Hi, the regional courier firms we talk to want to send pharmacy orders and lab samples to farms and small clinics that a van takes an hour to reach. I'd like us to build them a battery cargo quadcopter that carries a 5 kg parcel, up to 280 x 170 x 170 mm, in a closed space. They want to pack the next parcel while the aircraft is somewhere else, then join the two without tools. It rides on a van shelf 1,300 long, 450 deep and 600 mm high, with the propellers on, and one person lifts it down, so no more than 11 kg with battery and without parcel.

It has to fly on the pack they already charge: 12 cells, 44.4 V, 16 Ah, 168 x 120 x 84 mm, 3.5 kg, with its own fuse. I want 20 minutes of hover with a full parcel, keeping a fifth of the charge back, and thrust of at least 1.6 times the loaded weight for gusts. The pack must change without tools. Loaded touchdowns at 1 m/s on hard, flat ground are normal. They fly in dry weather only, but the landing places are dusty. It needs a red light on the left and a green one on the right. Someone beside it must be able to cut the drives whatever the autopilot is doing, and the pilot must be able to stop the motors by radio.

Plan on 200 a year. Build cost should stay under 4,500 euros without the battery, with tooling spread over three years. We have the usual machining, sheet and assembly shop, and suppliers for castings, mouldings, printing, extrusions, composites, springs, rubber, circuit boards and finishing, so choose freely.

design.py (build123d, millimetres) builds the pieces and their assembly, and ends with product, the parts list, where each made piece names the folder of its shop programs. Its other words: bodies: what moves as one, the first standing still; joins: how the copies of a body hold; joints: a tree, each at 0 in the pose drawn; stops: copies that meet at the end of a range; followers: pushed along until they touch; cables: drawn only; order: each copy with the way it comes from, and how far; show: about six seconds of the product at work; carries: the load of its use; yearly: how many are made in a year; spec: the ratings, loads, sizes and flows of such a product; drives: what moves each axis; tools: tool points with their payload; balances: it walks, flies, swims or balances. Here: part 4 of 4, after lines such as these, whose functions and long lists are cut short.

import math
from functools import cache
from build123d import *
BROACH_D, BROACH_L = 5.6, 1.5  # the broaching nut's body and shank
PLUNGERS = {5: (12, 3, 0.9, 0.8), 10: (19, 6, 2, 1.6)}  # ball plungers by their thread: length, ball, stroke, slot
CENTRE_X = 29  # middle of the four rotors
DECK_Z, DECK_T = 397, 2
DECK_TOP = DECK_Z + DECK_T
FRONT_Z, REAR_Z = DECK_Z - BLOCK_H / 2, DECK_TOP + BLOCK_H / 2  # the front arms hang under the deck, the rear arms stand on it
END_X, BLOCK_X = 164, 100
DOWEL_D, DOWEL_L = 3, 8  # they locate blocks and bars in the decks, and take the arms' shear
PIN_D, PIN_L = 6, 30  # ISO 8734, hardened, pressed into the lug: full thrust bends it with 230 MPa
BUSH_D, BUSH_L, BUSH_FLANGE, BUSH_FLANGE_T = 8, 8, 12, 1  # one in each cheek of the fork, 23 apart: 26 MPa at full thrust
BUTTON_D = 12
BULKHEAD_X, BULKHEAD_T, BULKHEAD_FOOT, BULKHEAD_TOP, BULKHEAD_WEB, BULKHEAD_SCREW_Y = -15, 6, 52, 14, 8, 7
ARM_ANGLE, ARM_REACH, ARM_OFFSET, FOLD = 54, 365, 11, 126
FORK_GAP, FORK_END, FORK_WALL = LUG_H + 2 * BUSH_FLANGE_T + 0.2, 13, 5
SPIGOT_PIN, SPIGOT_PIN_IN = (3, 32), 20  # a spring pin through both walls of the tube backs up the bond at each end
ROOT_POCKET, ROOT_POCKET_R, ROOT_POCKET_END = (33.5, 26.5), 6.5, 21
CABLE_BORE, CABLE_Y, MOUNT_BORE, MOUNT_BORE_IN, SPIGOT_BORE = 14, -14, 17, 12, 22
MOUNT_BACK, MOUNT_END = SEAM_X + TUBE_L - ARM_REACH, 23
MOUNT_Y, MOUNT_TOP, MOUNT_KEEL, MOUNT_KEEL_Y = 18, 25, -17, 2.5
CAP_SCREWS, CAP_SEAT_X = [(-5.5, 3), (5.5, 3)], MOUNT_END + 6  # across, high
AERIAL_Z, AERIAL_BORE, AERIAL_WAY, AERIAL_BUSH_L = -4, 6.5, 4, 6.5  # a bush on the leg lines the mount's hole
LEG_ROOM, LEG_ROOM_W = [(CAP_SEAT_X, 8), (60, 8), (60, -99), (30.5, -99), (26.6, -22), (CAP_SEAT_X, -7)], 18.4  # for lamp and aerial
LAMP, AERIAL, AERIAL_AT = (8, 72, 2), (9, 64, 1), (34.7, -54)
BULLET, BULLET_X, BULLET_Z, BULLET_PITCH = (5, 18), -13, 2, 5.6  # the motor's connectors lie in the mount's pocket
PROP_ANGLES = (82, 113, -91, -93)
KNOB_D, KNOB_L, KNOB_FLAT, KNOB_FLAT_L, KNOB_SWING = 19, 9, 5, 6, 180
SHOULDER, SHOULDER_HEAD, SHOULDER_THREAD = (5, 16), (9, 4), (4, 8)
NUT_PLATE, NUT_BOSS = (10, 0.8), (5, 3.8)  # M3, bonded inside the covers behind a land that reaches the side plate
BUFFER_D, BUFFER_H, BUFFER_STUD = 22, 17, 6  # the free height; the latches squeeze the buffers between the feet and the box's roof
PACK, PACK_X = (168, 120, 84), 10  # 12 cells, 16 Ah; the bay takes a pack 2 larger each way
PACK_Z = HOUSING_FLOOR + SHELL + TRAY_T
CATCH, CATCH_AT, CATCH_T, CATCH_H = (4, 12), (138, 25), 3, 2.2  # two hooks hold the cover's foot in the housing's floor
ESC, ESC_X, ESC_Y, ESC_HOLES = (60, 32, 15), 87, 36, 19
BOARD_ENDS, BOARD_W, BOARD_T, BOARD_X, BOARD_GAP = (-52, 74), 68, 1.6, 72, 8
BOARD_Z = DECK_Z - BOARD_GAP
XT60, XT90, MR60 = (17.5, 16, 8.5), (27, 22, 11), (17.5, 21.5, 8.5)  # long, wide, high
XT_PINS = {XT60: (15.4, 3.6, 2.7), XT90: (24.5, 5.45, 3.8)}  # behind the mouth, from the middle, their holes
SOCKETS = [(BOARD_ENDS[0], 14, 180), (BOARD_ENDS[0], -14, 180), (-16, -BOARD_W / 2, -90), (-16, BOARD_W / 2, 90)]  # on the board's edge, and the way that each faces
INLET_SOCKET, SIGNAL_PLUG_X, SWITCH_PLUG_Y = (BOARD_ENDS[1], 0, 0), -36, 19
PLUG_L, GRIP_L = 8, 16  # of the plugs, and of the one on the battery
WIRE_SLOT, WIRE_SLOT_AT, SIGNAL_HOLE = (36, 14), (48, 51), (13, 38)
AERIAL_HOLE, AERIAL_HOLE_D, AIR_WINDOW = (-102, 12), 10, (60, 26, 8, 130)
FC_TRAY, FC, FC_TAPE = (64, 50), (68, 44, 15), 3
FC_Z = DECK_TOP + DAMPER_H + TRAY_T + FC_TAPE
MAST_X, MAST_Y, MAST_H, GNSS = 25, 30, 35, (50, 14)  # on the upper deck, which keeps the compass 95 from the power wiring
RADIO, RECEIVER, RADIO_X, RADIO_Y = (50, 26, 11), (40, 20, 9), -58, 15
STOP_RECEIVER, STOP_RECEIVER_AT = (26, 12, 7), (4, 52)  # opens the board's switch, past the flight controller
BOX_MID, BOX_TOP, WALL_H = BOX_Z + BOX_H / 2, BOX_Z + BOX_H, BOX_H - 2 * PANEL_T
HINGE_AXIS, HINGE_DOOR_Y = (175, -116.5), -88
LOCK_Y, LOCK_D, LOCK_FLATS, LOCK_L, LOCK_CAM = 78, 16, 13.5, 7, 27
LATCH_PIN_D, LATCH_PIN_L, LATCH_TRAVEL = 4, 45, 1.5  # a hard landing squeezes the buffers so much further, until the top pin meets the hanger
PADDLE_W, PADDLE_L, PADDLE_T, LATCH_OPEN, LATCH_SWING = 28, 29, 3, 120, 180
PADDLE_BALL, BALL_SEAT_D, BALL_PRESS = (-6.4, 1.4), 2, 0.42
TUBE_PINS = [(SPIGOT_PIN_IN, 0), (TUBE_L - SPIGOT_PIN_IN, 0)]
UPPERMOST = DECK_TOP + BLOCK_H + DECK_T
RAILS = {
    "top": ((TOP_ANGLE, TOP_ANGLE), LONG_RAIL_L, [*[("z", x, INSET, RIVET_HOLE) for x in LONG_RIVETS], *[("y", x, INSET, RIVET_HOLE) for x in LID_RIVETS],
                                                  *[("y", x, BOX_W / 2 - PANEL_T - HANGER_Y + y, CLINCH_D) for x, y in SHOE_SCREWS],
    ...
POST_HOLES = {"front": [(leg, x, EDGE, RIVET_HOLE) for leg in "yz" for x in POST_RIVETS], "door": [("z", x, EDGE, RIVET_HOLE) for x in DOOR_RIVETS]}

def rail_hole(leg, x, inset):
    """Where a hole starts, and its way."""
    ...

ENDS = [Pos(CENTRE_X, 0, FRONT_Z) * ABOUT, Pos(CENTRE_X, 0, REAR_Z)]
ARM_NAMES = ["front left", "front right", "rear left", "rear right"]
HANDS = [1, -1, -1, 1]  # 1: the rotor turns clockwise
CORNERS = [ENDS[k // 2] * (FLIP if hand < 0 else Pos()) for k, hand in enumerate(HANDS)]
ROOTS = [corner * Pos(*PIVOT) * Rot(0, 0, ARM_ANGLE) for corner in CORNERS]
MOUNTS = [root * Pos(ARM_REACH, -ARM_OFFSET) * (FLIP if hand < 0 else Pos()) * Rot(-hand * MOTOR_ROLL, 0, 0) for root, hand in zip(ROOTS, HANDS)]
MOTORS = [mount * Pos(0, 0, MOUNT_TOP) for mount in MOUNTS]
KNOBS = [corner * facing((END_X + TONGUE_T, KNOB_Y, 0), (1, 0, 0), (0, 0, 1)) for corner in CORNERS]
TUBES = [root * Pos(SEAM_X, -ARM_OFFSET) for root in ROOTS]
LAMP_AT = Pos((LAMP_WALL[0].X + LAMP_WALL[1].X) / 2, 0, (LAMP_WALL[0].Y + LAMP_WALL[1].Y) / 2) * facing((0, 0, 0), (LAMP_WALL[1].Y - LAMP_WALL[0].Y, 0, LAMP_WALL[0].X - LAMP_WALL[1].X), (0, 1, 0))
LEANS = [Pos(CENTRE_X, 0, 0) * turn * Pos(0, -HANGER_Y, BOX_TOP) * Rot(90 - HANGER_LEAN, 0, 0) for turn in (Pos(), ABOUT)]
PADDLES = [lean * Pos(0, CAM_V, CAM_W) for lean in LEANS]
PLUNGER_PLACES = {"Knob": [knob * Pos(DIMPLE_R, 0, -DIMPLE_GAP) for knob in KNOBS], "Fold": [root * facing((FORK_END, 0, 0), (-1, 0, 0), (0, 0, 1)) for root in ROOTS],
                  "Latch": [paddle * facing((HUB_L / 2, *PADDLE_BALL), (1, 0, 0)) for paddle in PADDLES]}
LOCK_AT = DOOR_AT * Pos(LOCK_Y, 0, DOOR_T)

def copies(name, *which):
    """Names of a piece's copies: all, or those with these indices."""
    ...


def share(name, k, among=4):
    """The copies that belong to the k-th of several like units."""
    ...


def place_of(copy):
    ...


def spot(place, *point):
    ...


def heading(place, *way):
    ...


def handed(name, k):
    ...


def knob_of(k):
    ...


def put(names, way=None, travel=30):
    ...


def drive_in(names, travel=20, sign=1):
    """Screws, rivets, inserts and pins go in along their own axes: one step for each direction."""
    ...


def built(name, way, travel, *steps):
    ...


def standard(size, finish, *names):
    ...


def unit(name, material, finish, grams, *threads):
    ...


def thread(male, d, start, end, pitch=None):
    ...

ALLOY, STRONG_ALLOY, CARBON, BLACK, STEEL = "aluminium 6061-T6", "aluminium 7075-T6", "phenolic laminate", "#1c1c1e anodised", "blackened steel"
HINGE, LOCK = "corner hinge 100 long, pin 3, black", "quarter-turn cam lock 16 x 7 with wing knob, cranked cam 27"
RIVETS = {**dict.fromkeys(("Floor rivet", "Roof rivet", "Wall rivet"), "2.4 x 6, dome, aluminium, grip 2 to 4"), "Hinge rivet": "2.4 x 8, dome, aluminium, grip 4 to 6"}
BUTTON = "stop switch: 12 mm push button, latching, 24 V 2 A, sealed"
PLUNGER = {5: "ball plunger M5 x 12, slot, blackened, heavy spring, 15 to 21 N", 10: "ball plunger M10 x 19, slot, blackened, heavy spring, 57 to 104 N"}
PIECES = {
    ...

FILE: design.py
    "Aerial": unit("self-adhesive strip aerial with coaxial lead", "FR4", "green", 2), "Lamp": unit("self-adhesive LED strip 5 V 0.6 W, red or green, six LEDs", "polyimide, silicone", "white plastic", 1.5),
    "Motor connector": unit("bullet connector 3.5, 50 A, mated pair in shrink sleeve", "brass", "black plastic", 1.5),
    "Battery strap": unit("hook-and-loop strap 20 wide, in two parts", "nylon webbing", "black fabric", 7) | {"flexible": True},
    "Motor socket": unit("XT60 board socket, 60 A, keyed", "PA6, brass", "yellow plastic", 4), "Motor plug": unit("XT60 cable plug, 60 A, keyed", "PA6, brass", "yellow plastic", 4),
    "Phase plug": unit("MR60 three-pole cable plug, 60 A, keyed", "PA6, brass", "yellow plastic", 5),
    "Battery socket": unit("XT90 board socket, 90 A, keyed", "PA6, brass", "yellow plastic", 8), "Battery plug": unit("XT90-S anti-spark cable plug, 90 A, keyed", "PA6, brass", "yellow plastic", 8),
    "Safety button": unit(BUTTON, "stainless steel", "stainless steel", 7, thread(True, BUTTON_D, (0, 0, 0), (0, 0, -12), 1)),
    "Button nut": unit(BUTTON, "brass", "nickel", 1, thread(False, BUTTON_D, (0, 0, 0), (0, 0, 2.5), 1)),
    "Hinge box leaf": unit(HINGE, "aluminium, stainless pin", BLACK, 17), "Hinge door leaf": unit(HINGE, "aluminium", BLACK, 16),
    "Door lock barrel": unit(LOCK, "zinc die-cast", "black paint", 8, thread(True, LOCK_D, (0, 0, 0), (0, 0, -LOCK_L), 1)), "Door lock plug": unit(LOCK, "zinc die-cast", "black paint", 9),
    "Door lock cam": unit(LOCK, "zinc steel", "zinc steel", 6), "Door lock nut": unit(LOCK, "zinc steel", "zinc steel", 2, thread(False, LOCK_D, (0, 0, 0), (0, 0, 2.5), 1)),
    "Fold bush": unit("flanged composite bush 6 x 8 x 8, flange 12", "mild steel strip with sintered bronze and PTFE lining", "tin-plated steel", 1.8),
    "Fold pin": unit(f"hardened dowel pin {PIN_D} h6 x {PIN_L}, martensitic stainless, ISO 8734", "hardened stainless steel, 54 HRC", "stainless steel", 6.7),
    "Knob screw": unit("shoulder screw 5 x 16, M4, 12.9", "alloy steel", STEEL, 4.8, thread(True, 4, (0, 0, -2), (0, 0, -SHOULDER_THREAD[1]))),
    "Disc spring": unit("disc spring DIN 2093 B, 10 x 5.2 x 0.4, 209 N", "spring steel", STEEL, 0.18) | {"flexible": True},
    **{f"{kind} plunger": unit(PLUNGER[size], "steel", STEEL, grams, thread(True, size, (0, 0, -PLUNGERS[size][0]), (0, 0, 0))) for kind, size, grams in (("Knob", 5, 1.4), ("Latch", 5, 1.4), ("Fold", 10, 8.9))},
    **{f"{kind} ball": unit(PLUNGER[size], "hardened stainless steel", "stainless steel", grams) for kind, size, grams in (("Knob", 5, 0.11), ("Latch", 5, 0.11), ("Fold", 10, 0.88))},
    "Spigot pin": unit(f"slotted spring pin ISO 8752 {SPIGOT_PIN[0]} x {SPIGOT_PIN[1]}, heavy duty, stainless", "stainless spring steel", "black paint", 1),
    "Thumb screw": unit("knurled thumb screw M4 x 12, with collar and polyamide locking patch, head 16 x 9.5", "aluminium", BLACK, 3, thread(True, 4, (0, 0, 0), (0, 0, -12))),
    "Mast": unit("hexagon standoff M3 x 35, female", "aluminium", "aluminium", 2.2, thread(False, 3, (0, 0, 0), (0, 0, 7)), thread(False, 3, (0, 0, MAST_H), (0, 0, MAST_H - 7))),
    "Rubber buffer": unit(f"rubber buffer {BUFFER_D} x {BUFFER_H} with M4 stud, 50 N a mm", "rubber", "black rubber", 8, thread(True, 4, (0, 0, 0), (0, 0, BUFFER_STUD - 0.5))),
    **{name: unit("bonding nut M3, plate 10", "stainless steel", "stainless steel", 0.75, thread(False, 3, (0, 0, 0), (0, 0, -NUT_BOSS[1]))) for name in ("Canopy nut", "Housing nut")},
    "Damper": unit("silicone damping ball 12 x 10, for holes of 6", "silicone", "blue rubber", 1.2),
    **{name: unit(f"blind rivet {size}", "aluminium AlMg3.5", "aluminium" if name == "Hinge rivet" else BLACK, 0.18) | {"set": True} for name, size in RIVETS.items()},
    "Cable bush": unit("flanged nylon bush 12 x 14 x 9", "PA6", "black plastic", 0.5),
    **standard("ISO7380 M2.5x8", STEEL, "Beam screw", "Bearer screw"),
    **standard("ISO7380 M3x6", STEEL, "Controller screw", "Board screw", "Mast screw", "Stringer screw"), **standard("ISO7380 M3x6", "stainless steel", "Lens screw"),
    **standard("ISO7380 M3x8", STEEL, "Deck screw", "Bulkhead top screw", "Cross bar screw", "Post screw", "Side screw", "Canopy screw", "Housing screw", "Nose screw", "Tail screw", "Latch screw", "Door screw"),
    **standard("ISO7380 M3x10", "stainless steel", "Hanger screw"), **standard("ISO7380 M3x14", STEEL, "Propeller screw", "Bulkhead screw"),
    **standard("ISO4762 M3x10", STEEL, "Block screw"), **standard("ISO4762 M3x12", STEEL, "Clamp screw", "Leg screw"), **standard("ISO4762 M3x20", STEEL, "Bracket screw"),
    **standard("ISO4762 M3x30", STEEL, "Adapter screw"),
    **standard("ISO4762 M4x10", "stainless steel", "Motor screw"), **standard("ISO4762 M4x12", "brass", "Skid screw"),
    **standard("ISO2338 3x10", "steel", "Drive pin"), **standard(f"ISO2338 {LATCH_PIN_D}x{LATCH_PIN_L}", "stainless steel", "Latch pin"),
    **standard(f"ISO2338 {DOWEL_D}x{DOWEL_L}", "stainless steel", "Block dowel", "Bar dowel"), **standard("ISO2338 2.5x6", "stainless steel", "Stop pin"),
    **standard("ISO10511 M3", "zinc steel", "Door nut"), **standard("CLINCH M3", "zinc steel", "Rail nut"),
    **standard("INSERT M3x4", "brass", "Lens insert"), **standard("INSERT M4x6", "brass", "Foot insert"),
    **{name: unit(f"broaching nut M3 x {high} for laminates, knurled shank", "zinc steel", "zinc steel", grams, thread(False, 3, (0, 0, -BROACH_L), (0, 0, high)))
       for name, high, grams in (("Nose nut", BROACH_L, 0.3), ("Tail nut", BROACH_L, 0.3), ("Board standoff", BOARD_GAP, 1.2))},
}

SIDES = ("left", "right")
BODIES = {"frame": ["Main deck-1"], "door": ["Door-1", "Hinge door leaf-1", "Door lock barrel-1", "Door lock nut-1", *copies("Door screw"), *copies("Door nut")],
          "door lock": ["Door lock plug-1", "Door lock cam-1"], **{f"{side} paddle": copies("Latch paddle", k) + copies("Latch plunger", k) for k, side in enumerate(SIDES)}}
JOINS = [["Battery tray-1", "Lower housing-1", "glue"], ["Battery socket-1", "Power board-1", "solder"], ["Battery strap-1", "Lower housing-1", "glue"], ["Battery strap-1", "Cross bar-2", "tie"],
         *[[nut, "Main deck-1", "press"] for nut in copies("Nose nut") + copies("Board standoff")], *[[nut, "Upper deck-1", "press"] for nut in copies("Tail nut")],
         *[[damper, plate, "snap"] for damper in copies("Damper") for plate in ("Main deck-1", "Controller tray-1")],
         *[[foam, base, "glue"] for name, base in (("Battery pad", "Battery cover-1"), ("Battery strip", "Cross bar-2"), ("Battery guide", "Lower housing-1")) for foam in copies(name)],
         *[["Door seal-1", post, "glue"] for post in copies("Door post")],
         ["Flight controller-1", "Controller tray-1", "glue"], ["Telemetry radio-1", "Main deck-1", "glue"], ["Control receiver-1", "Main deck-1", "glue"], ["Stop receiver-1", "Main deck-1", "glue"],
         *[[strip, leg, "glue"] for name in ("Aerial", "Lamp") for strip, leg in zip(copies(name), copies("Blade leg"))],
         *[[plug, socket, "press"] for a, b in (("Battery plug", "Battery socket"), ("Motor plug", "Motor socket"), ("Phase plug", "Speed controller")) for plug, socket in zip(copies(a), copies(b))],
         *[[insert, "Lower housing-1", "press"] for insert in copies("Foot insert")], *[[insert, f"Blade leg-{k + 1}", "press"] for k in (0, 1) for insert in share("Lens insert", k, 2)],
         *[[nut, "Canopy-1", "glue"] for nut in copies("Canopy nut")], *[[nut, "Lower housing-1", "glue"] for nut in copies("Housing nut")],
         *[[pin, bar, "press"] for k, bar in enumerate(("Nose bar-1", "Tail bar-1")) for pin in share("Bar dowel", k, 2) + share("Stop pin", k, 2)]]
FRAME_HOLES = [(copy, spot(place_of(copy), *rail_hole(*hole[:3])[0]))
               for name, drilled in [*[(f"{k.title()} rail", v[2]) for k, v in RAILS.items()], *[(f"{k.title()} post", v) for k, v in POST_HOLES.items()]] for copy in copies(name) for hole in drilled]
JOINS += [[rivet, min(FRAME_HOLES, key=lambda hole: math.dist(hole[1], place_of(rivet).position))[0], "stake"] for name in RIVETS for rivet in copies(name)]
JOINTS, DRIVES, STOPS, FOLLOWERS = [], [], [], []


def detent(kind, k, name, on, against, size, pressed=0):
    """A plunger's ball, which its spring pushes out against that piece."""
    ball, place = copies(f"{kind} ball", k), PLUNGER_PLACES[kind][k]
    BODIES[name] = ball
    JOINTS.append({"name": name, "type": "slide", "on": on, "moves": name, "at": spot(place, 0, 0, 0), "axis": heading(place, 0, 0, -1), "range": [-pressed, PLUNGERS[size][2] - pressed]})
    FOLLOWERS.append({"joint": name, "between": [*ball, against], "toward": -1})


for k, side in enumerate(SIDES):
    JOINS += [*[[pin, f"Latch body-{k + 1}", "press"] for pin in share("Latch pin", k, 2)], *[[nut, f"Top rail-{k + 1}", "press"] for nut in share("Rail nut", k, 2)],
              *[[cap, f"Skid tube-{k + 1}", "press"] for cap in share("Skid cap", k, 2)], *[[clamp, f"Skid tube-{k + 1}", "clamp"] for clamp in share("Skid clamp", k, 2)],
              *[[stringer, f"Side plate {side}-1", "glue"] for stringer in share("Stringer", k, 2)]]
    JOINTS += [{"name": f"{side} latch", "type": "hinge", "on": "frame", "moves": f"{side} paddle", "at": spot(PADDLES[k], 0, 0, 0), "axis": heading(PADDLES[k], -1, 0, 0),
                "range": [0, LATCH_SWING], "holds_by": [f"Latch ball-{k + 1}", f"Latch body-{k + 1}"]}]
    STOPS += [{"joint": f"{side} latch", "at": at, "between": [f"Latch paddle-{k + 1}", other]} for at, other in ((0, f"Hanger-{k + 1}"), (LATCH_SWING, share("Latch pin", k, 2)[1]))]
    detent("Latch", k, f"{side} latch ball", f"{side} paddle", f"Latch body-{k + 1}", 5, BALL_PRESS)
for k, name in enumerate(ARM_NAMES):
    n, arm, rotor, halves = k + 1, f"{name} arm", f"{name} rotor", share("Arm tube half", k)
    end = [c for piece in ("Blade leg", "Leg lens", "Aerial", "Lamp", "Lens insert", "Lens screw") for c in share(piece, k, 2)] if k < 2 else [f"Mount cover-{n - 2}"]
    BODIES[arm] = [handed("Motor mount", k), *end, *[c for piece in ("Arm root", "Cable bush", "Fold bush", "Fold plunger", "Arm tube half", "Spigot pin", "Motor connector", "Motor stator", "Motor winding",
                                                                     "Motor bearing", "Motor screw", "Leg screw") for c in share(piece, k)]]
    BODIES[rotor] = [handed("Propeller", k), *[c for piece in ("Motor bell", "Propeller adapter", "Adapter screw", "Drive pin", "Propeller plate", "Propeller screw") for c in share(piece, k)]]
    BODIES[f"{name} knob"] = [knob_of(k)]
    spigots = (f"Arm root-{n}", handed("Motor mount", k))
    JOINS += [[*halves, "weld"], *[[half, spigot, "glue"] for half in halves for spigot in spigots], *[[pin, spigot, "press"] for pin, spigot in zip(share("Spigot pin", k), spigots)],
              *[[bush, f"Arm root-{n}", "press"] for bush in share("Fold bush", k) + share("Cable bush", k)], *[[pin, f"Hinge block-{n}", "press"] for pin in share("Fold pin", k) + share("Block dowel", k)],
              *[[pin, f"Propeller adapter-{n}", "press"] for pin in share("Drive pin", k)], [f"Motor socket-{n}", "Power board-1", "solder"]]
    first = {f"{name} lock": KNOB_SWING}
    if k < 2:  # the rear arm folds first; the front one passes under it
        first |= {f"{ARM_NAMES[k + 2]} lock": KNOB_SWING, f"{ARM_NAMES[k + 2]} fold": FOLD}
    # The knob holds the open arm, the ball in its root the folded one
    JOINTS += [{"name": f"{name} lock", "type": "hinge", "on": "frame", "moves": f"{name} knob", "at": spot(KNOBS[k], 0, 0, 0), "axis": heading(KNOBS[k], 0, 0, 1),
                "range": [0, KNOB_SWING], "holds_by": [f"Knob ball-{n}", knob_of(k)]},
               {"name": f"{name} fold", "type": "hinge", "on": "frame", "moves": arm, "at": spot(ROOTS[k], 0, 0, 0), "axis": heading(ROOTS[k], 0, 0, 1), "range": [0, FOLD],
                "after": first, "holds_by": [knob_of(k), f"Arm root-{n}"]},
               {"name": rotor, "type": "hinge", "on": arm, "moves": rotor, "at": spot(MOTORS[k], 0, 0, 0), "axis": heading(MOTORS[k], 0, 0, -HANDS[k])}]
    DRIVES += [{"joint": rotor, "by": [f"Motor stator-{n}", f"Motor bell-{n}"], "rated": 1.4, "peak": 2.2, "speed": 3600 * 6, "brake": False}]
    STOPS += [{"joint": f"{name} fold", "at": 0, "between": [f"Arm root-{n}", "Nose bar-1" if k < 2 else "Tail bar-1"]}, {"joint": f"{name} fold", "at": FOLD, "between": [f"Arm root-{n}", f"Hinge block-{n}"]},
              *[{"joint": f"{name} lock", "at": at, "between": [knob_of(k), f"Stop pin-{n}"]} for at in (0, KNOB_SWING)]]
    detent("Knob", k, f"{name} lock ball", "frame", knob_of(k), 5)
    detent("Fold", k, f"{name} fold ball", arm, f"Hinge block-{n}", 10)
JOINTS += [{"name": "door", "type": "hinge", "on": "frame", "moves": "door", "at": [*HINGE_AXIS, BOX_MID], "axis": [0, 0, -1], "range": [0, 120], "after": {"door lock": 90},
            "holds_by": ["Door lock cam-1", "Door post-2"]},
           {"name": "door lock", "type": "hinge", "on": "door", "moves": "door lock", "at": spot(LOCK_AT, 0, 0, 0), "axis": [1, 0, 0], "range": [0, 90], "holds_by": ["Door lock cam-1", "Door post-2"]}]


def cable(d, colour, *stations):
    """Stations are (body, place, point, direction)."""
    return {"d": d, "finish": f"{colour} rubber", "through": [[body, spot(place, *point), heading(place, *way)] for body, place, point, way in stations]}


def inboard(d, colour, *stations):
    return cable(d, colour, *[("frame", Pos(), point, way) for point, way in stations])


def along_arm(k, aside, high):
    """From the gap beside the hinge block, past the lug and the two pins, into the motor mount."""
    arm, hand = f"{ARM_NAMES[k]} arm", HANDS[k]
    return [("frame", CORNERS[k], (150 - aside / 2, 53, hand * high), (0.4, 0.9, 0)), (arm, ROOTS[k], (2, aside - 16, hand * high), (1, 0.1, 0)),
            *[(arm, ROOTS[k], (x, CABLE_Y + aside, hand * high), (1, 0, 0)) for x in (FORK_END, ROOT_POCKET_END + 2)],
            *[(arm, TUBES[k], (x, -5 if aside <= 0 else 5, hand * high), (1, 0, 0)) for x, _ in TUBE_PINS]]


def slack(k, high):
    """A loop between the speed controllers, which gives 30 where folding the arm takes 18."""
    end, hand = ENDS[k // 2], HANDS[k]
    return [("frame", end, point, way) for point, way in (((ESC_END + 4, -hand * 11, high), (-1, 0, 0)), ((ESC_END - 11, 0, high), (0, hand, 0)), ((ESC_END + 8, hand * 11, high), (1, 0, 0)),
                                                          ((ESC_END + 28, hand * 32, high / 2), (0.1, hand, 0)))]


# Rails: 44.4 V from the 12-cell, 16 Ah battery (34 A in hover, 88 A at full thrust), through paired 10 AWG leads, the XT90-S plug, and the shunts and MOSFET switch of the power board;
#        the fuse and the protection board are in the pack.
#        5 V, 2 A from the board's converter behind its fuse, with the voltage and current signals, through a six-core JST GH lead to the flight controller, which feeds the receivers, the radio and the lamps.
# Each motor (22 A peak): a 60 A speed controller, fed by two 14 AWG leads from an XT60 outlet and commanded by a twisted pair from the flight controller; three 16 AWG phases
#        from an MR60 plug through the arm to bullet connectors, which pass every bore singly and take the motor's own leads. No brakes or encoders: the controllers read back-EMF.
# Sensors: inertial units and barometer in the flight controller; satellite receiver and compass on its GPS port. The radios' aerials lie in the blade legs.
# Lamps: an LED strip behind each leg's lens, red on the left and green on the right, each on a two-core lead from the flight controller.
# Stop: the latching button in the tail bar drives the gates of the board's switch by a two-core lead, and cuts all four drives whatever the flight controller does; so does the stop receiver, by a three-core lead that also feeds it; the radio stops the motors from afar.
CABLES = []
ESC_END, ESC_IN, FC_MID = ESC_X + ESC[0] / 2, ESC_X - ESC[0] / 2, FC_Z + FC[2] / 2
PLUG_Z, INLET_X = BOARD_Z - BOARD_T - XT60[2] / 2, BOARD_X + INLET_SOCKET[0] + GRIP_L
for k, hand in enumerate(HANDS):
    end, arm, deck = ENDS[k // 2], f"{ARM_NAMES[k]} arm", 1 if k < 2 else -1
    for i, colour in zip((-1, 0, 1), ("black", "yellow", "red")):
        pole, high, r = ESC_Y + 7 * i, deck * (6 * hand + 3.1 * i), (ESC_Y + 7 * i - 11) / 2
        CABLES += [cable(3, colour, ("frame", end, (ESC_END + PLUG_L, -hand * pole, deck * 12.75), (1, 0, 0)), ("frame", end, (ESC_END + PLUG_L + r, hand * (r - pole), (high + deck * 12.75) / 2), (0, hand, 0)),
                         *slack(k, high), *along_arm(k, 0, deck * 3.1 * i), (arm, MOUNTS[k], (BULLET_X, i * BULLET_PITCH, BULLET_Z), (1, 0, 0))),
                   cable(3, colour, (arm, MOUNTS[k], (BULLET_X + BULLET[1], i * BULLET_PITCH, BULLET_Z), (1, 0, 0)), (arm, MOUNTS[k], (14, i * BULLET_PITCH, BULLET_Z + 10), (0, 0, 1)),
                         (arm, MOUNTS[k], (14, i * BULLET_PITCH, MOUNT_TOP), (0, 0, 1)))]
for k, j in enumerate((-1, 1)):
    arm = f"{ARM_NAMES[k]} arm"
    for lead, colour in ((j * XT_PINS[XT60][1], "red"), (-j * XT_PINS[XT60][1], "black")):  # red goes to the keyed socket's plus, which is not mirrored from side to side
        CABLES += [inboard(3.5, colour, ((BOARD_X + SOCKETS[0][0] - PLUG_L, j * (SOCKETS[0][1] + lead), PLUG_Z), (-1, 0, 0)), ((CENTRE_X - ESC_IN, j * (ESC_Y - 5 + lead), DECK_Z - 9), (-1, 0, 0))),
                   inboard(3.5, colour, ((BOARD_X + SOCKETS[2][0] + lead, j * (BOARD_W / 2 + PLUG_L), PLUG_Z), (0, j, 0)), ((BOARD_X + SOCKETS[2][0] + lead, j * 54, PLUG_Z + 13), (0, 0, 1)),
                           ((BOARD_X + lead, j * (49 - lead / 2), DECK_TOP + 12.5), (1, -0.5 * j, 0)), ((CENTRE_X + ESC_IN, j * (43 - lead), DECK_TOP + 11), (1, -0.3 * j, 0)))]
    for d, colour, start, y, high in ((1.4, "grey", ((RADIO_X - (RADIO, RECEIVER)[k][0] / 2, j * (AERIAL_HOLE[1] + 2), DECK_TOP + 7), (-1, 0, 0)), 2, -1.2),
                                      (1.6, "red", ((CENTRE_X - FC[0] / 2, j * 6, FC_MID), (-1, 0, 0)), -2, 1.2)):
        above = [("frame", Pos(), (RADIO_X - RADIO[0] / 2 - 5, j * (AERIAL_HOLE[1] + y), DECK_TOP + 14), (-1, 0, -0.2))] * (y < 0)
        target = (arm, MOUNTS[k], (AERIAL_AT[0], 1 - LEG_ROOM_W / 2, AERIAL_AT[1] + AERIAL[1] / 2), (0, 0, -1)) if y > 0 else (arm, MOUNTS[k] * LAMP_AT, (0, LAMP[1] / 2, 1), (0, -1, 0))
        CABLES += [cable(d, colour, ("frame", Pos(), *start), *above, ("frame", Pos(), (AERIAL_HOLE[0], j * (AERIAL_HOLE[1] + y), DECK_Z), (0, 0, -1)),
                         ("frame", ENDS[0], (ESC_END + 4, -j * (AERIAL_HOLE[1] + y), high - 2), (-1, 0, -0.3)), ("frame", ENDS[0], (ESC_END - 4, -j * (AERIAL_HOLE[1] + y), high - 10), (0, 0, -1)),
                         ("frame", ENDS[0], (ESC_END + 12, -j * 24, high - 14), (1, -j, 0)), *along_arm(k, 3.2, high),
                         *[(arm, MOUNTS[k], (x, high * 0.7, AERIAL_Z), (1, 0, 0)) for x in (BULLET_X, MOUNT_END - AERIAL_BUSH_L, CAP_SEAT_X)], (arm, MOUNTS[k], (CAP_SEAT_X + 7, -y, -12), (0, 0, -1)), target)]
    CABLES += [inboard(5, ("black", "red")[k], ((INLET_X - 52, -29 + j * 3, PACK_Z + PACK[2]), (1, 0, 0.5)), ((INLET_X, -29 + j * 3, PACK_Z + PACK[2] + 4), (1, 0, 0)),
                       ((INLET_X + 17 + j * 1.2, -14.5 + j * 4.25, PLUG_Z - 9.5), (0, 0.87, 0.5)), ((INLET_X, j * 5.5, PLUG_Z - 1.2), (-1, 0, 0))),
               inboard(2, "white", ((CENTRE_X + FC[0] / 2, j * 14, FC_MID), (1, 0, 0)), ((CENTRE_X + ESC_IN, j * 24, DECK_TOP + 11.5), (1, 0, 0))),
               inboard(2, "white", ((CENTRE_X - 12, j * FC[1] / 2, FC_MID), (0, j, 0)), ((SIGNAL_HOLE[0], j * SIGNAL_HOLE[1], DECK_TOP), (0, 0, -1)),
                       ((BULKHEAD_X + 10, j * 29, DECK_Z - 13), (-1, -0.4 * j, 0)), ((CENTRE_X - ESC_IN, j * 23, DECK_Z - 12), (-1, 0, 0))),
               *[inboard(1.4, colour, ((CENTRE_X - FC[0] / 2, j * RADIO_Y + dy, FC_MID), (-1, 0, 0)), ((RADIO_X + (RADIO, RECEIVER)[k][0] / 2, j * RADIO_Y + dy, DECK_TOP + 6), (-1, 0, -0.8)))
                 for dy, colour in ((-1.6, "red"), (0, "white"), (1.6, "black"))]]
CABLES += [inboard(1.6, "red", ((BOARD_X + SIGNAL_PLUG_X, BOARD_W / 2, PLUG_Z + 2), (0, 1, 0)), ((BOARD_X + SIGNAL_PLUG_X, 50, DECK_Z - 2), (0, 0, 1)),
                   ((STOP_RECEIVER_AT[0] + STOP_RECEIVER[0] / 2, STOP_RECEIVER_AT[1], DECK_TOP + 5), (-1, 0, 0))),
           inboard(3, "grey", ((BOARD_X + SIGNAL_PLUG_X, -BOARD_W / 2, PLUG_Z + 2), (0, -1, 0)), ((BOARD_X + SIGNAL_PLUG_X, -48, DECK_TOP + 3), (0, 0, 1)), ((BOARD_X + SIGNAL_PLUG_X, -FC[1] / 2, FC_MID), (0, 1, 0))),
           inboard(2.5, "grey", ((CENTRE_X + 6.5, 15, FC_Z + FC[2] - 4), (0, 0, 1)), ((CENTRE_X + 6.5, 15, UPPERMOST + MAST_H), (0, 0, 1))),
           inboard(2, "red", ((BOARD_X + BOARD_ENDS[1], -SWITCH_PLUG_Y, PLUG_Z + 2), (1, 0, 0)), ((BOARD_X + BOARD_ENDS[1] + 8, -6, DECK_Z + 1), (0, 0.3, 1)), ((CENTRE_X + END_X - 16, 0, REAR_Z), (1, 0, 0)))]

ABOVE, BELOW, FORE, AFT = (0, 0, 1), (0, 0, -1), (-1, 0, 0), (1, 0, 0)
OUTWARD = [(0, -1, 0), (0, 1, 0)]


def arm_steps(k):
    n, out, up = k + 1, heading(MOUNTS[k], 1, 0, 0), heading(MOUNTS[k], 0, 0, 1)
    motor = [c for piece in ("Motor stator", "Motor winding", "Motor bearing", "Motor bell") for c in share(piece, k)]
    screws, (upper, lower) = drive_in(share("Leg screw", k), 35), share("Arm tube half", k)
    if k < 2:
        end = [*built(f"leg {n}", out, 30, put([f"Blade leg-{n}"]), drive_in(share("Lens insert", k, 2) + [f"Lamp-{n}"]), put([f"Aerial-{n}"], out)), *screws,
               *drive_in([f"Leg lens-{n}"]), *drive_in(share("Lens screw", k, 2))]
    else:
        end = put([f"Mount cover-{n - 2}"], out) + screws
    bushes = [{"put": [bush], "path": [[BUSH_L * v for v in heading(place_of(bush), 0, 0, 1)], [-30 * v for v in out]]} for bush in share("Fold bush", k)]
    return [*built(f"arm {n}", heading(ROOTS[k], 1, 0, 0), 50, put([f"Arm root-{n}"]), bushes, put([f"Cable bush-{n}"], out, 70), put([f"Fold plunger-{n}", f"Fold ball-{n}"], out, 70),
                   built(f"tube {n}", out, 60, put([upper]), drive_in([lower])), put([handed("Motor mount", k)], out, 60), drive_in(share("Spigot pin", k), 40),
                   put(share("Motor connector", k), up), put(motor, up), drive_in(share("Motor screw", k), 45), end),
            *put([f"Fold pin-{n}"], ABOVE, 40), *drive_in([knob_of(k)]), *[step for disc in share("Disc spring", k) for step in put([disc], heading(KNOBS[k], 0, 0, 1))], *drive_in([f"Knob screw-{n}"], 30)]


def bar_steps(k):
    way = (FORE, AFT)[k]
    return [*drive_in(share("Bar dowel", k, 2) + share("Stop pin", k, 2)), *[step for i in (2 * k, 2 * k + 1) for step in put(copies("Knob plunger", i) + copies("Knob ball", i), way)]]


def paddle_steps(k):
    """The paddle goes in low and rises, so that its ball runs up the slot in the cheek."""
    name, down, out = f"{SIDES[k]} paddle", heading(LEANS[k], 0, -1, 0), heading(LEANS[k], 0, 0, 1)
    return [{"group": name, "steps": put(copies("Latch paddle", k)) + drive_in(copies("Latch plunger", k) + copies("Latch ball", k))},
            {"put": [f"@{name}"], "path": [[3 * v for v in down], [30 * v for v in out]]}]


def rotor_steps(k):
    up = heading(MOUNTS[k], 0, 0, 1)
    return [*built(f"adapter {k + 1}", up, 20, put(share("Propeller adapter", k)), drive_in(share("Drive pin", k))), *drive_in(share("Adapter screw", k), 40),
            *put([handed("Propeller", k)], up), *put(share("Propeller plate", k), up), *drive_in(share("Propeller screw", k))]


def skid_steps(k):
    fore, aft = share("Skid clamp", k, 2)
    return built(f"skid {k + 1}", BELOW, 20, put(copies("Skid tube", k)), put([fore], FORE, 200), put([aft], AFT, 200), drive_in(share("Clamp screw", k, 2)), drive_in(share("Skid cap", k, 2), 45, -1))


BOX_STEPS = [
    put(["Box floor-1"]), put(copies("Bottom rail") + ["Cross rail-1", "Sill rail-1"], ABOVE), put(copies("Floor beam") + copies("Floor bar"), ABOVE), drive_in(copies("Floor rivet") + copies("Beam screw")),
    put(copies("Front post") + copies("Door post"), ABOVE), *[put(copies("Box side", k), OUTWARD[k]) + put(share("Skid bracket", k, 2), OUTWARD[k]) for k in (0, 1)], drive_in(copies("Bracket screw"), 25),
    built("top frame", ABOVE, 30, put(copies("Top rail")), drive_in(copies("Rail nut")), put(copies("Bearer"), BELOW)), put(copies("Cross rail", 1, 2), ABOVE),
    put(["Box front-1"], FORE), drive_in(copies("Wall rivet")), put(["Door seal-1"], AFT),
    built("door", AFT, 40, put(["Door-1"]), put(["Door lock barrel-1", "Door lock plug-1"], AFT), put(["Door lock nut-1"], FORE), put(["Hinge door leaf-1", "Hinge box leaf-1"], AFT),
          drive_in(copies("Door screw")), drive_in(copies("Door nut"))),
    drive_in(copies("Hinge rivet")), [{"put": ["Door lock cam-1"], "path": [[-40, 0, 0], [0, -40, 0], [0, 0, 150]]}],
    put(["Box roof-1"], ABOVE), drive_in(copies("Roof rivet") + copies("Bearer screw")),
    put(copies("Hanger block"), ABOVE), drive_in(copies("Block screw"), 40), *[put(copies("Hanger", k), heading(lean, 0, 0, 1)) for k, lean in enumerate(LEANS)], drive_in(copies("Hanger screw")),
    skid_steps(0), skid_steps(1), drive_in(copies("Skid screw"))]
AIRFRAME_STEPS = [
    put(["Main deck-1"]), put(copies("Board standoff") + copies("Nose nut"), BELOW), put(copies("Damper"), ABOVE),
    *[built(f"hinge block {k + 1}", (BELOW, ABOVE)[k // 2], 30, put(copies("Hinge block", k)), drive_in(share("Block dowel", k))) for k in range(4)],
    built("nose bar", BELOW, 30, put(["Nose bar-1"]), bar_steps(0)), built("tail bar", ABOVE, 30, put(["Tail bar-1"]), bar_steps(1), drive_in(["Safety button-1"]), drive_in(["Button nut-1"])),
    drive_in(share("Deck screw", 0) + share("Deck screw", 1)), put(copies("Cover post"), BELOW), drive_in(copies("Post screw")),
    put(["Cross bar-1", "Bulkhead-2"], ABOVE), put(["Bulkhead-1"], BELOW), drive_in(copies("Cross bar screw") + copies("Bulkhead screw")), drive_in(copies("Speed controller")), drive_in(copies("Controller screw")),
    built("power board", BELOW, 30, put(["Power board-1"]), drive_in(copies("Motor socket") + copies("Battery socket"))), drive_in(copies("Board screw")),
    *[put([plug], heading(place_of(plug), 1, 0, 0), 12) for plug in copies("Motor plug")],
    put(["Controller tray-1"], ABOVE), put(["Flight controller-1"], ABOVE), put(["Telemetry radio-1", "Control receiver-1", "Stop receiver-1"], ABOVE),
    *[built(f"{side} side", OUTWARD[k], 30, put([f"Side plate {side}-1"]), put(share("Stringer", k, 2), OUTWARD[1 - k]), put(copies("Latch body", k), OUTWARD[k]), drive_in(share("Latch screw", k, 2)))
      for k, side in enumerate(SIDES)],
    built("tie bar", BELOW, 50, put(["Cross bar-2"]), put(copies("Battery strip"), BELOW)), drive_in(copies("Side screw") + share("Stringer screw", 1) + share("Stringer screw", 2)),
    *[arm_steps(k) for k in range(4)], *[put([plug], heading(place_of(plug), 1, 0, 0), 12) for plug in copies("Phase plug")], put(["Lower deck-1"], BELOW),
    built("upper deck", ABOVE, 30, put(["Upper deck-1"]), drive_in(copies("Tail nut") + copies("Mast")), put(["Satellite receiver-1"], ABOVE), drive_in(copies("Mast screw"))),
    drive_in(share("Deck screw", 2) + share("Deck screw", 3) + share("Stringer screw", 0) + share("Stringer screw", 3) + copies("Bulkhead top screw")),
    built("housing", BELOW, 130, put(["Lower housing-1"]), drive_in(copies("Housing nut"), sign=-1), drive_in(copies("Foot insert")), put(["Battery tray-1"], ABOVE),
          *[put(copies("Battery guide", k), OUTWARD[1 - k]) for k in (0, 1)], put(copies("Rubber buffer"), BELOW)),
    drive_in(copies("Housing screw")), built("canopy", ABOVE, 100, put(["Canopy-1"]), drive_in(copies("Canopy nut"), sign=-1)), drive_in(copies("Canopy screw")), drive_in(copies("Nose screw") + copies("Tail screw"), 40)]
ORDER = [
    *built("box", None, 0, *BOX_STEPS), *built("airframe", ABOVE, 100, *AIRFRAME_STEPS),
    *paddle_steps(0), *paddle_steps(1),
    *drive_in(copies("Latch pin"), 50), *put(["Battery-1"], AFT, 190), {"put": ["Battery strap-1"], "in_place": "tied"}, *put(["Battery plug-1"], AFT, 70),
    {"group": "battery cover", "steps": put(["Battery cover-1"]) + drive_in(copies("Battery pad"))}, {"put": ["@battery cover"], "path": [[0, 0, -CATCH_H - 0.3], [50, 0, 0]]},
    *drive_in(copies("Thumb screw")), *[step for k in range(4) for step in rotor_steps(k)]]


def every(kind, value, arms=ARM_NAMES):
    return {f"{name} {kind}": value for name in arms}


def parked(short):
    return {f"{name} rotor": 1080 + hand * angle % 180 - short * (k < 2) for k, (name, hand, angle) in enumerate(zip(ARM_NAMES, HANDS, PROP_ANGLES))}


product = {
    "name": "Folding cargo quadcopter with parcel box",
    "yearly": 200,
    "pieces": PIECES,
    "bodies": BODIES,
    "joins": JOINS,
    "joints": JOINTS,
    "stops": STOPS,
    "followers": FOLLOWERS,
    "drives": DRIVES,
    "tools": [{"on": "Floor bar-1", "at": [0, 0, BOX_MID], "payload_kg": 5}],
    "balances": True,
    "cables": CABLES,
    "order": ORDER,
    "carries": [{"on": [*copies("Floor beam"), "Floor bar-1"], "newtons": 50}],
    "spec": {"grams": 8700,
             "volts": 44.4, "loads": [{"on": f"Motor stator-{k + 1}", "newtons": 69, "way": heading(MOTORS[k], 0, 0, 1), "at": spot(MOTORS[k], 0, 0, 0)} for k in (0, 2, 3)]},
    "show": [
        {"move": parked(28), "seconds": 2.4, "steady": True},
        {"move": {"door lock": 90}, "seconds": 0.3}, {"move": {"door": 110}, "seconds": 0.7}, {"move": {"door": 0}, "seconds": 0.6}, {"move": {"door lock": 0}, "seconds": 0.2},
        {"move": every("lock", KNOB_SWING), "seconds": 0.4}, {"move": every("fold", FOLD, ARM_NAMES[2:]), "seconds": 0.8},
        {"move": every("fold", 70, ARM_NAMES[:2]), "seconds": 0.45, "steady": True}, {"move": every("fold", FOLD, ARM_NAMES[:2]) | parked(7), "seconds": 0.4, "steady": True}],
}
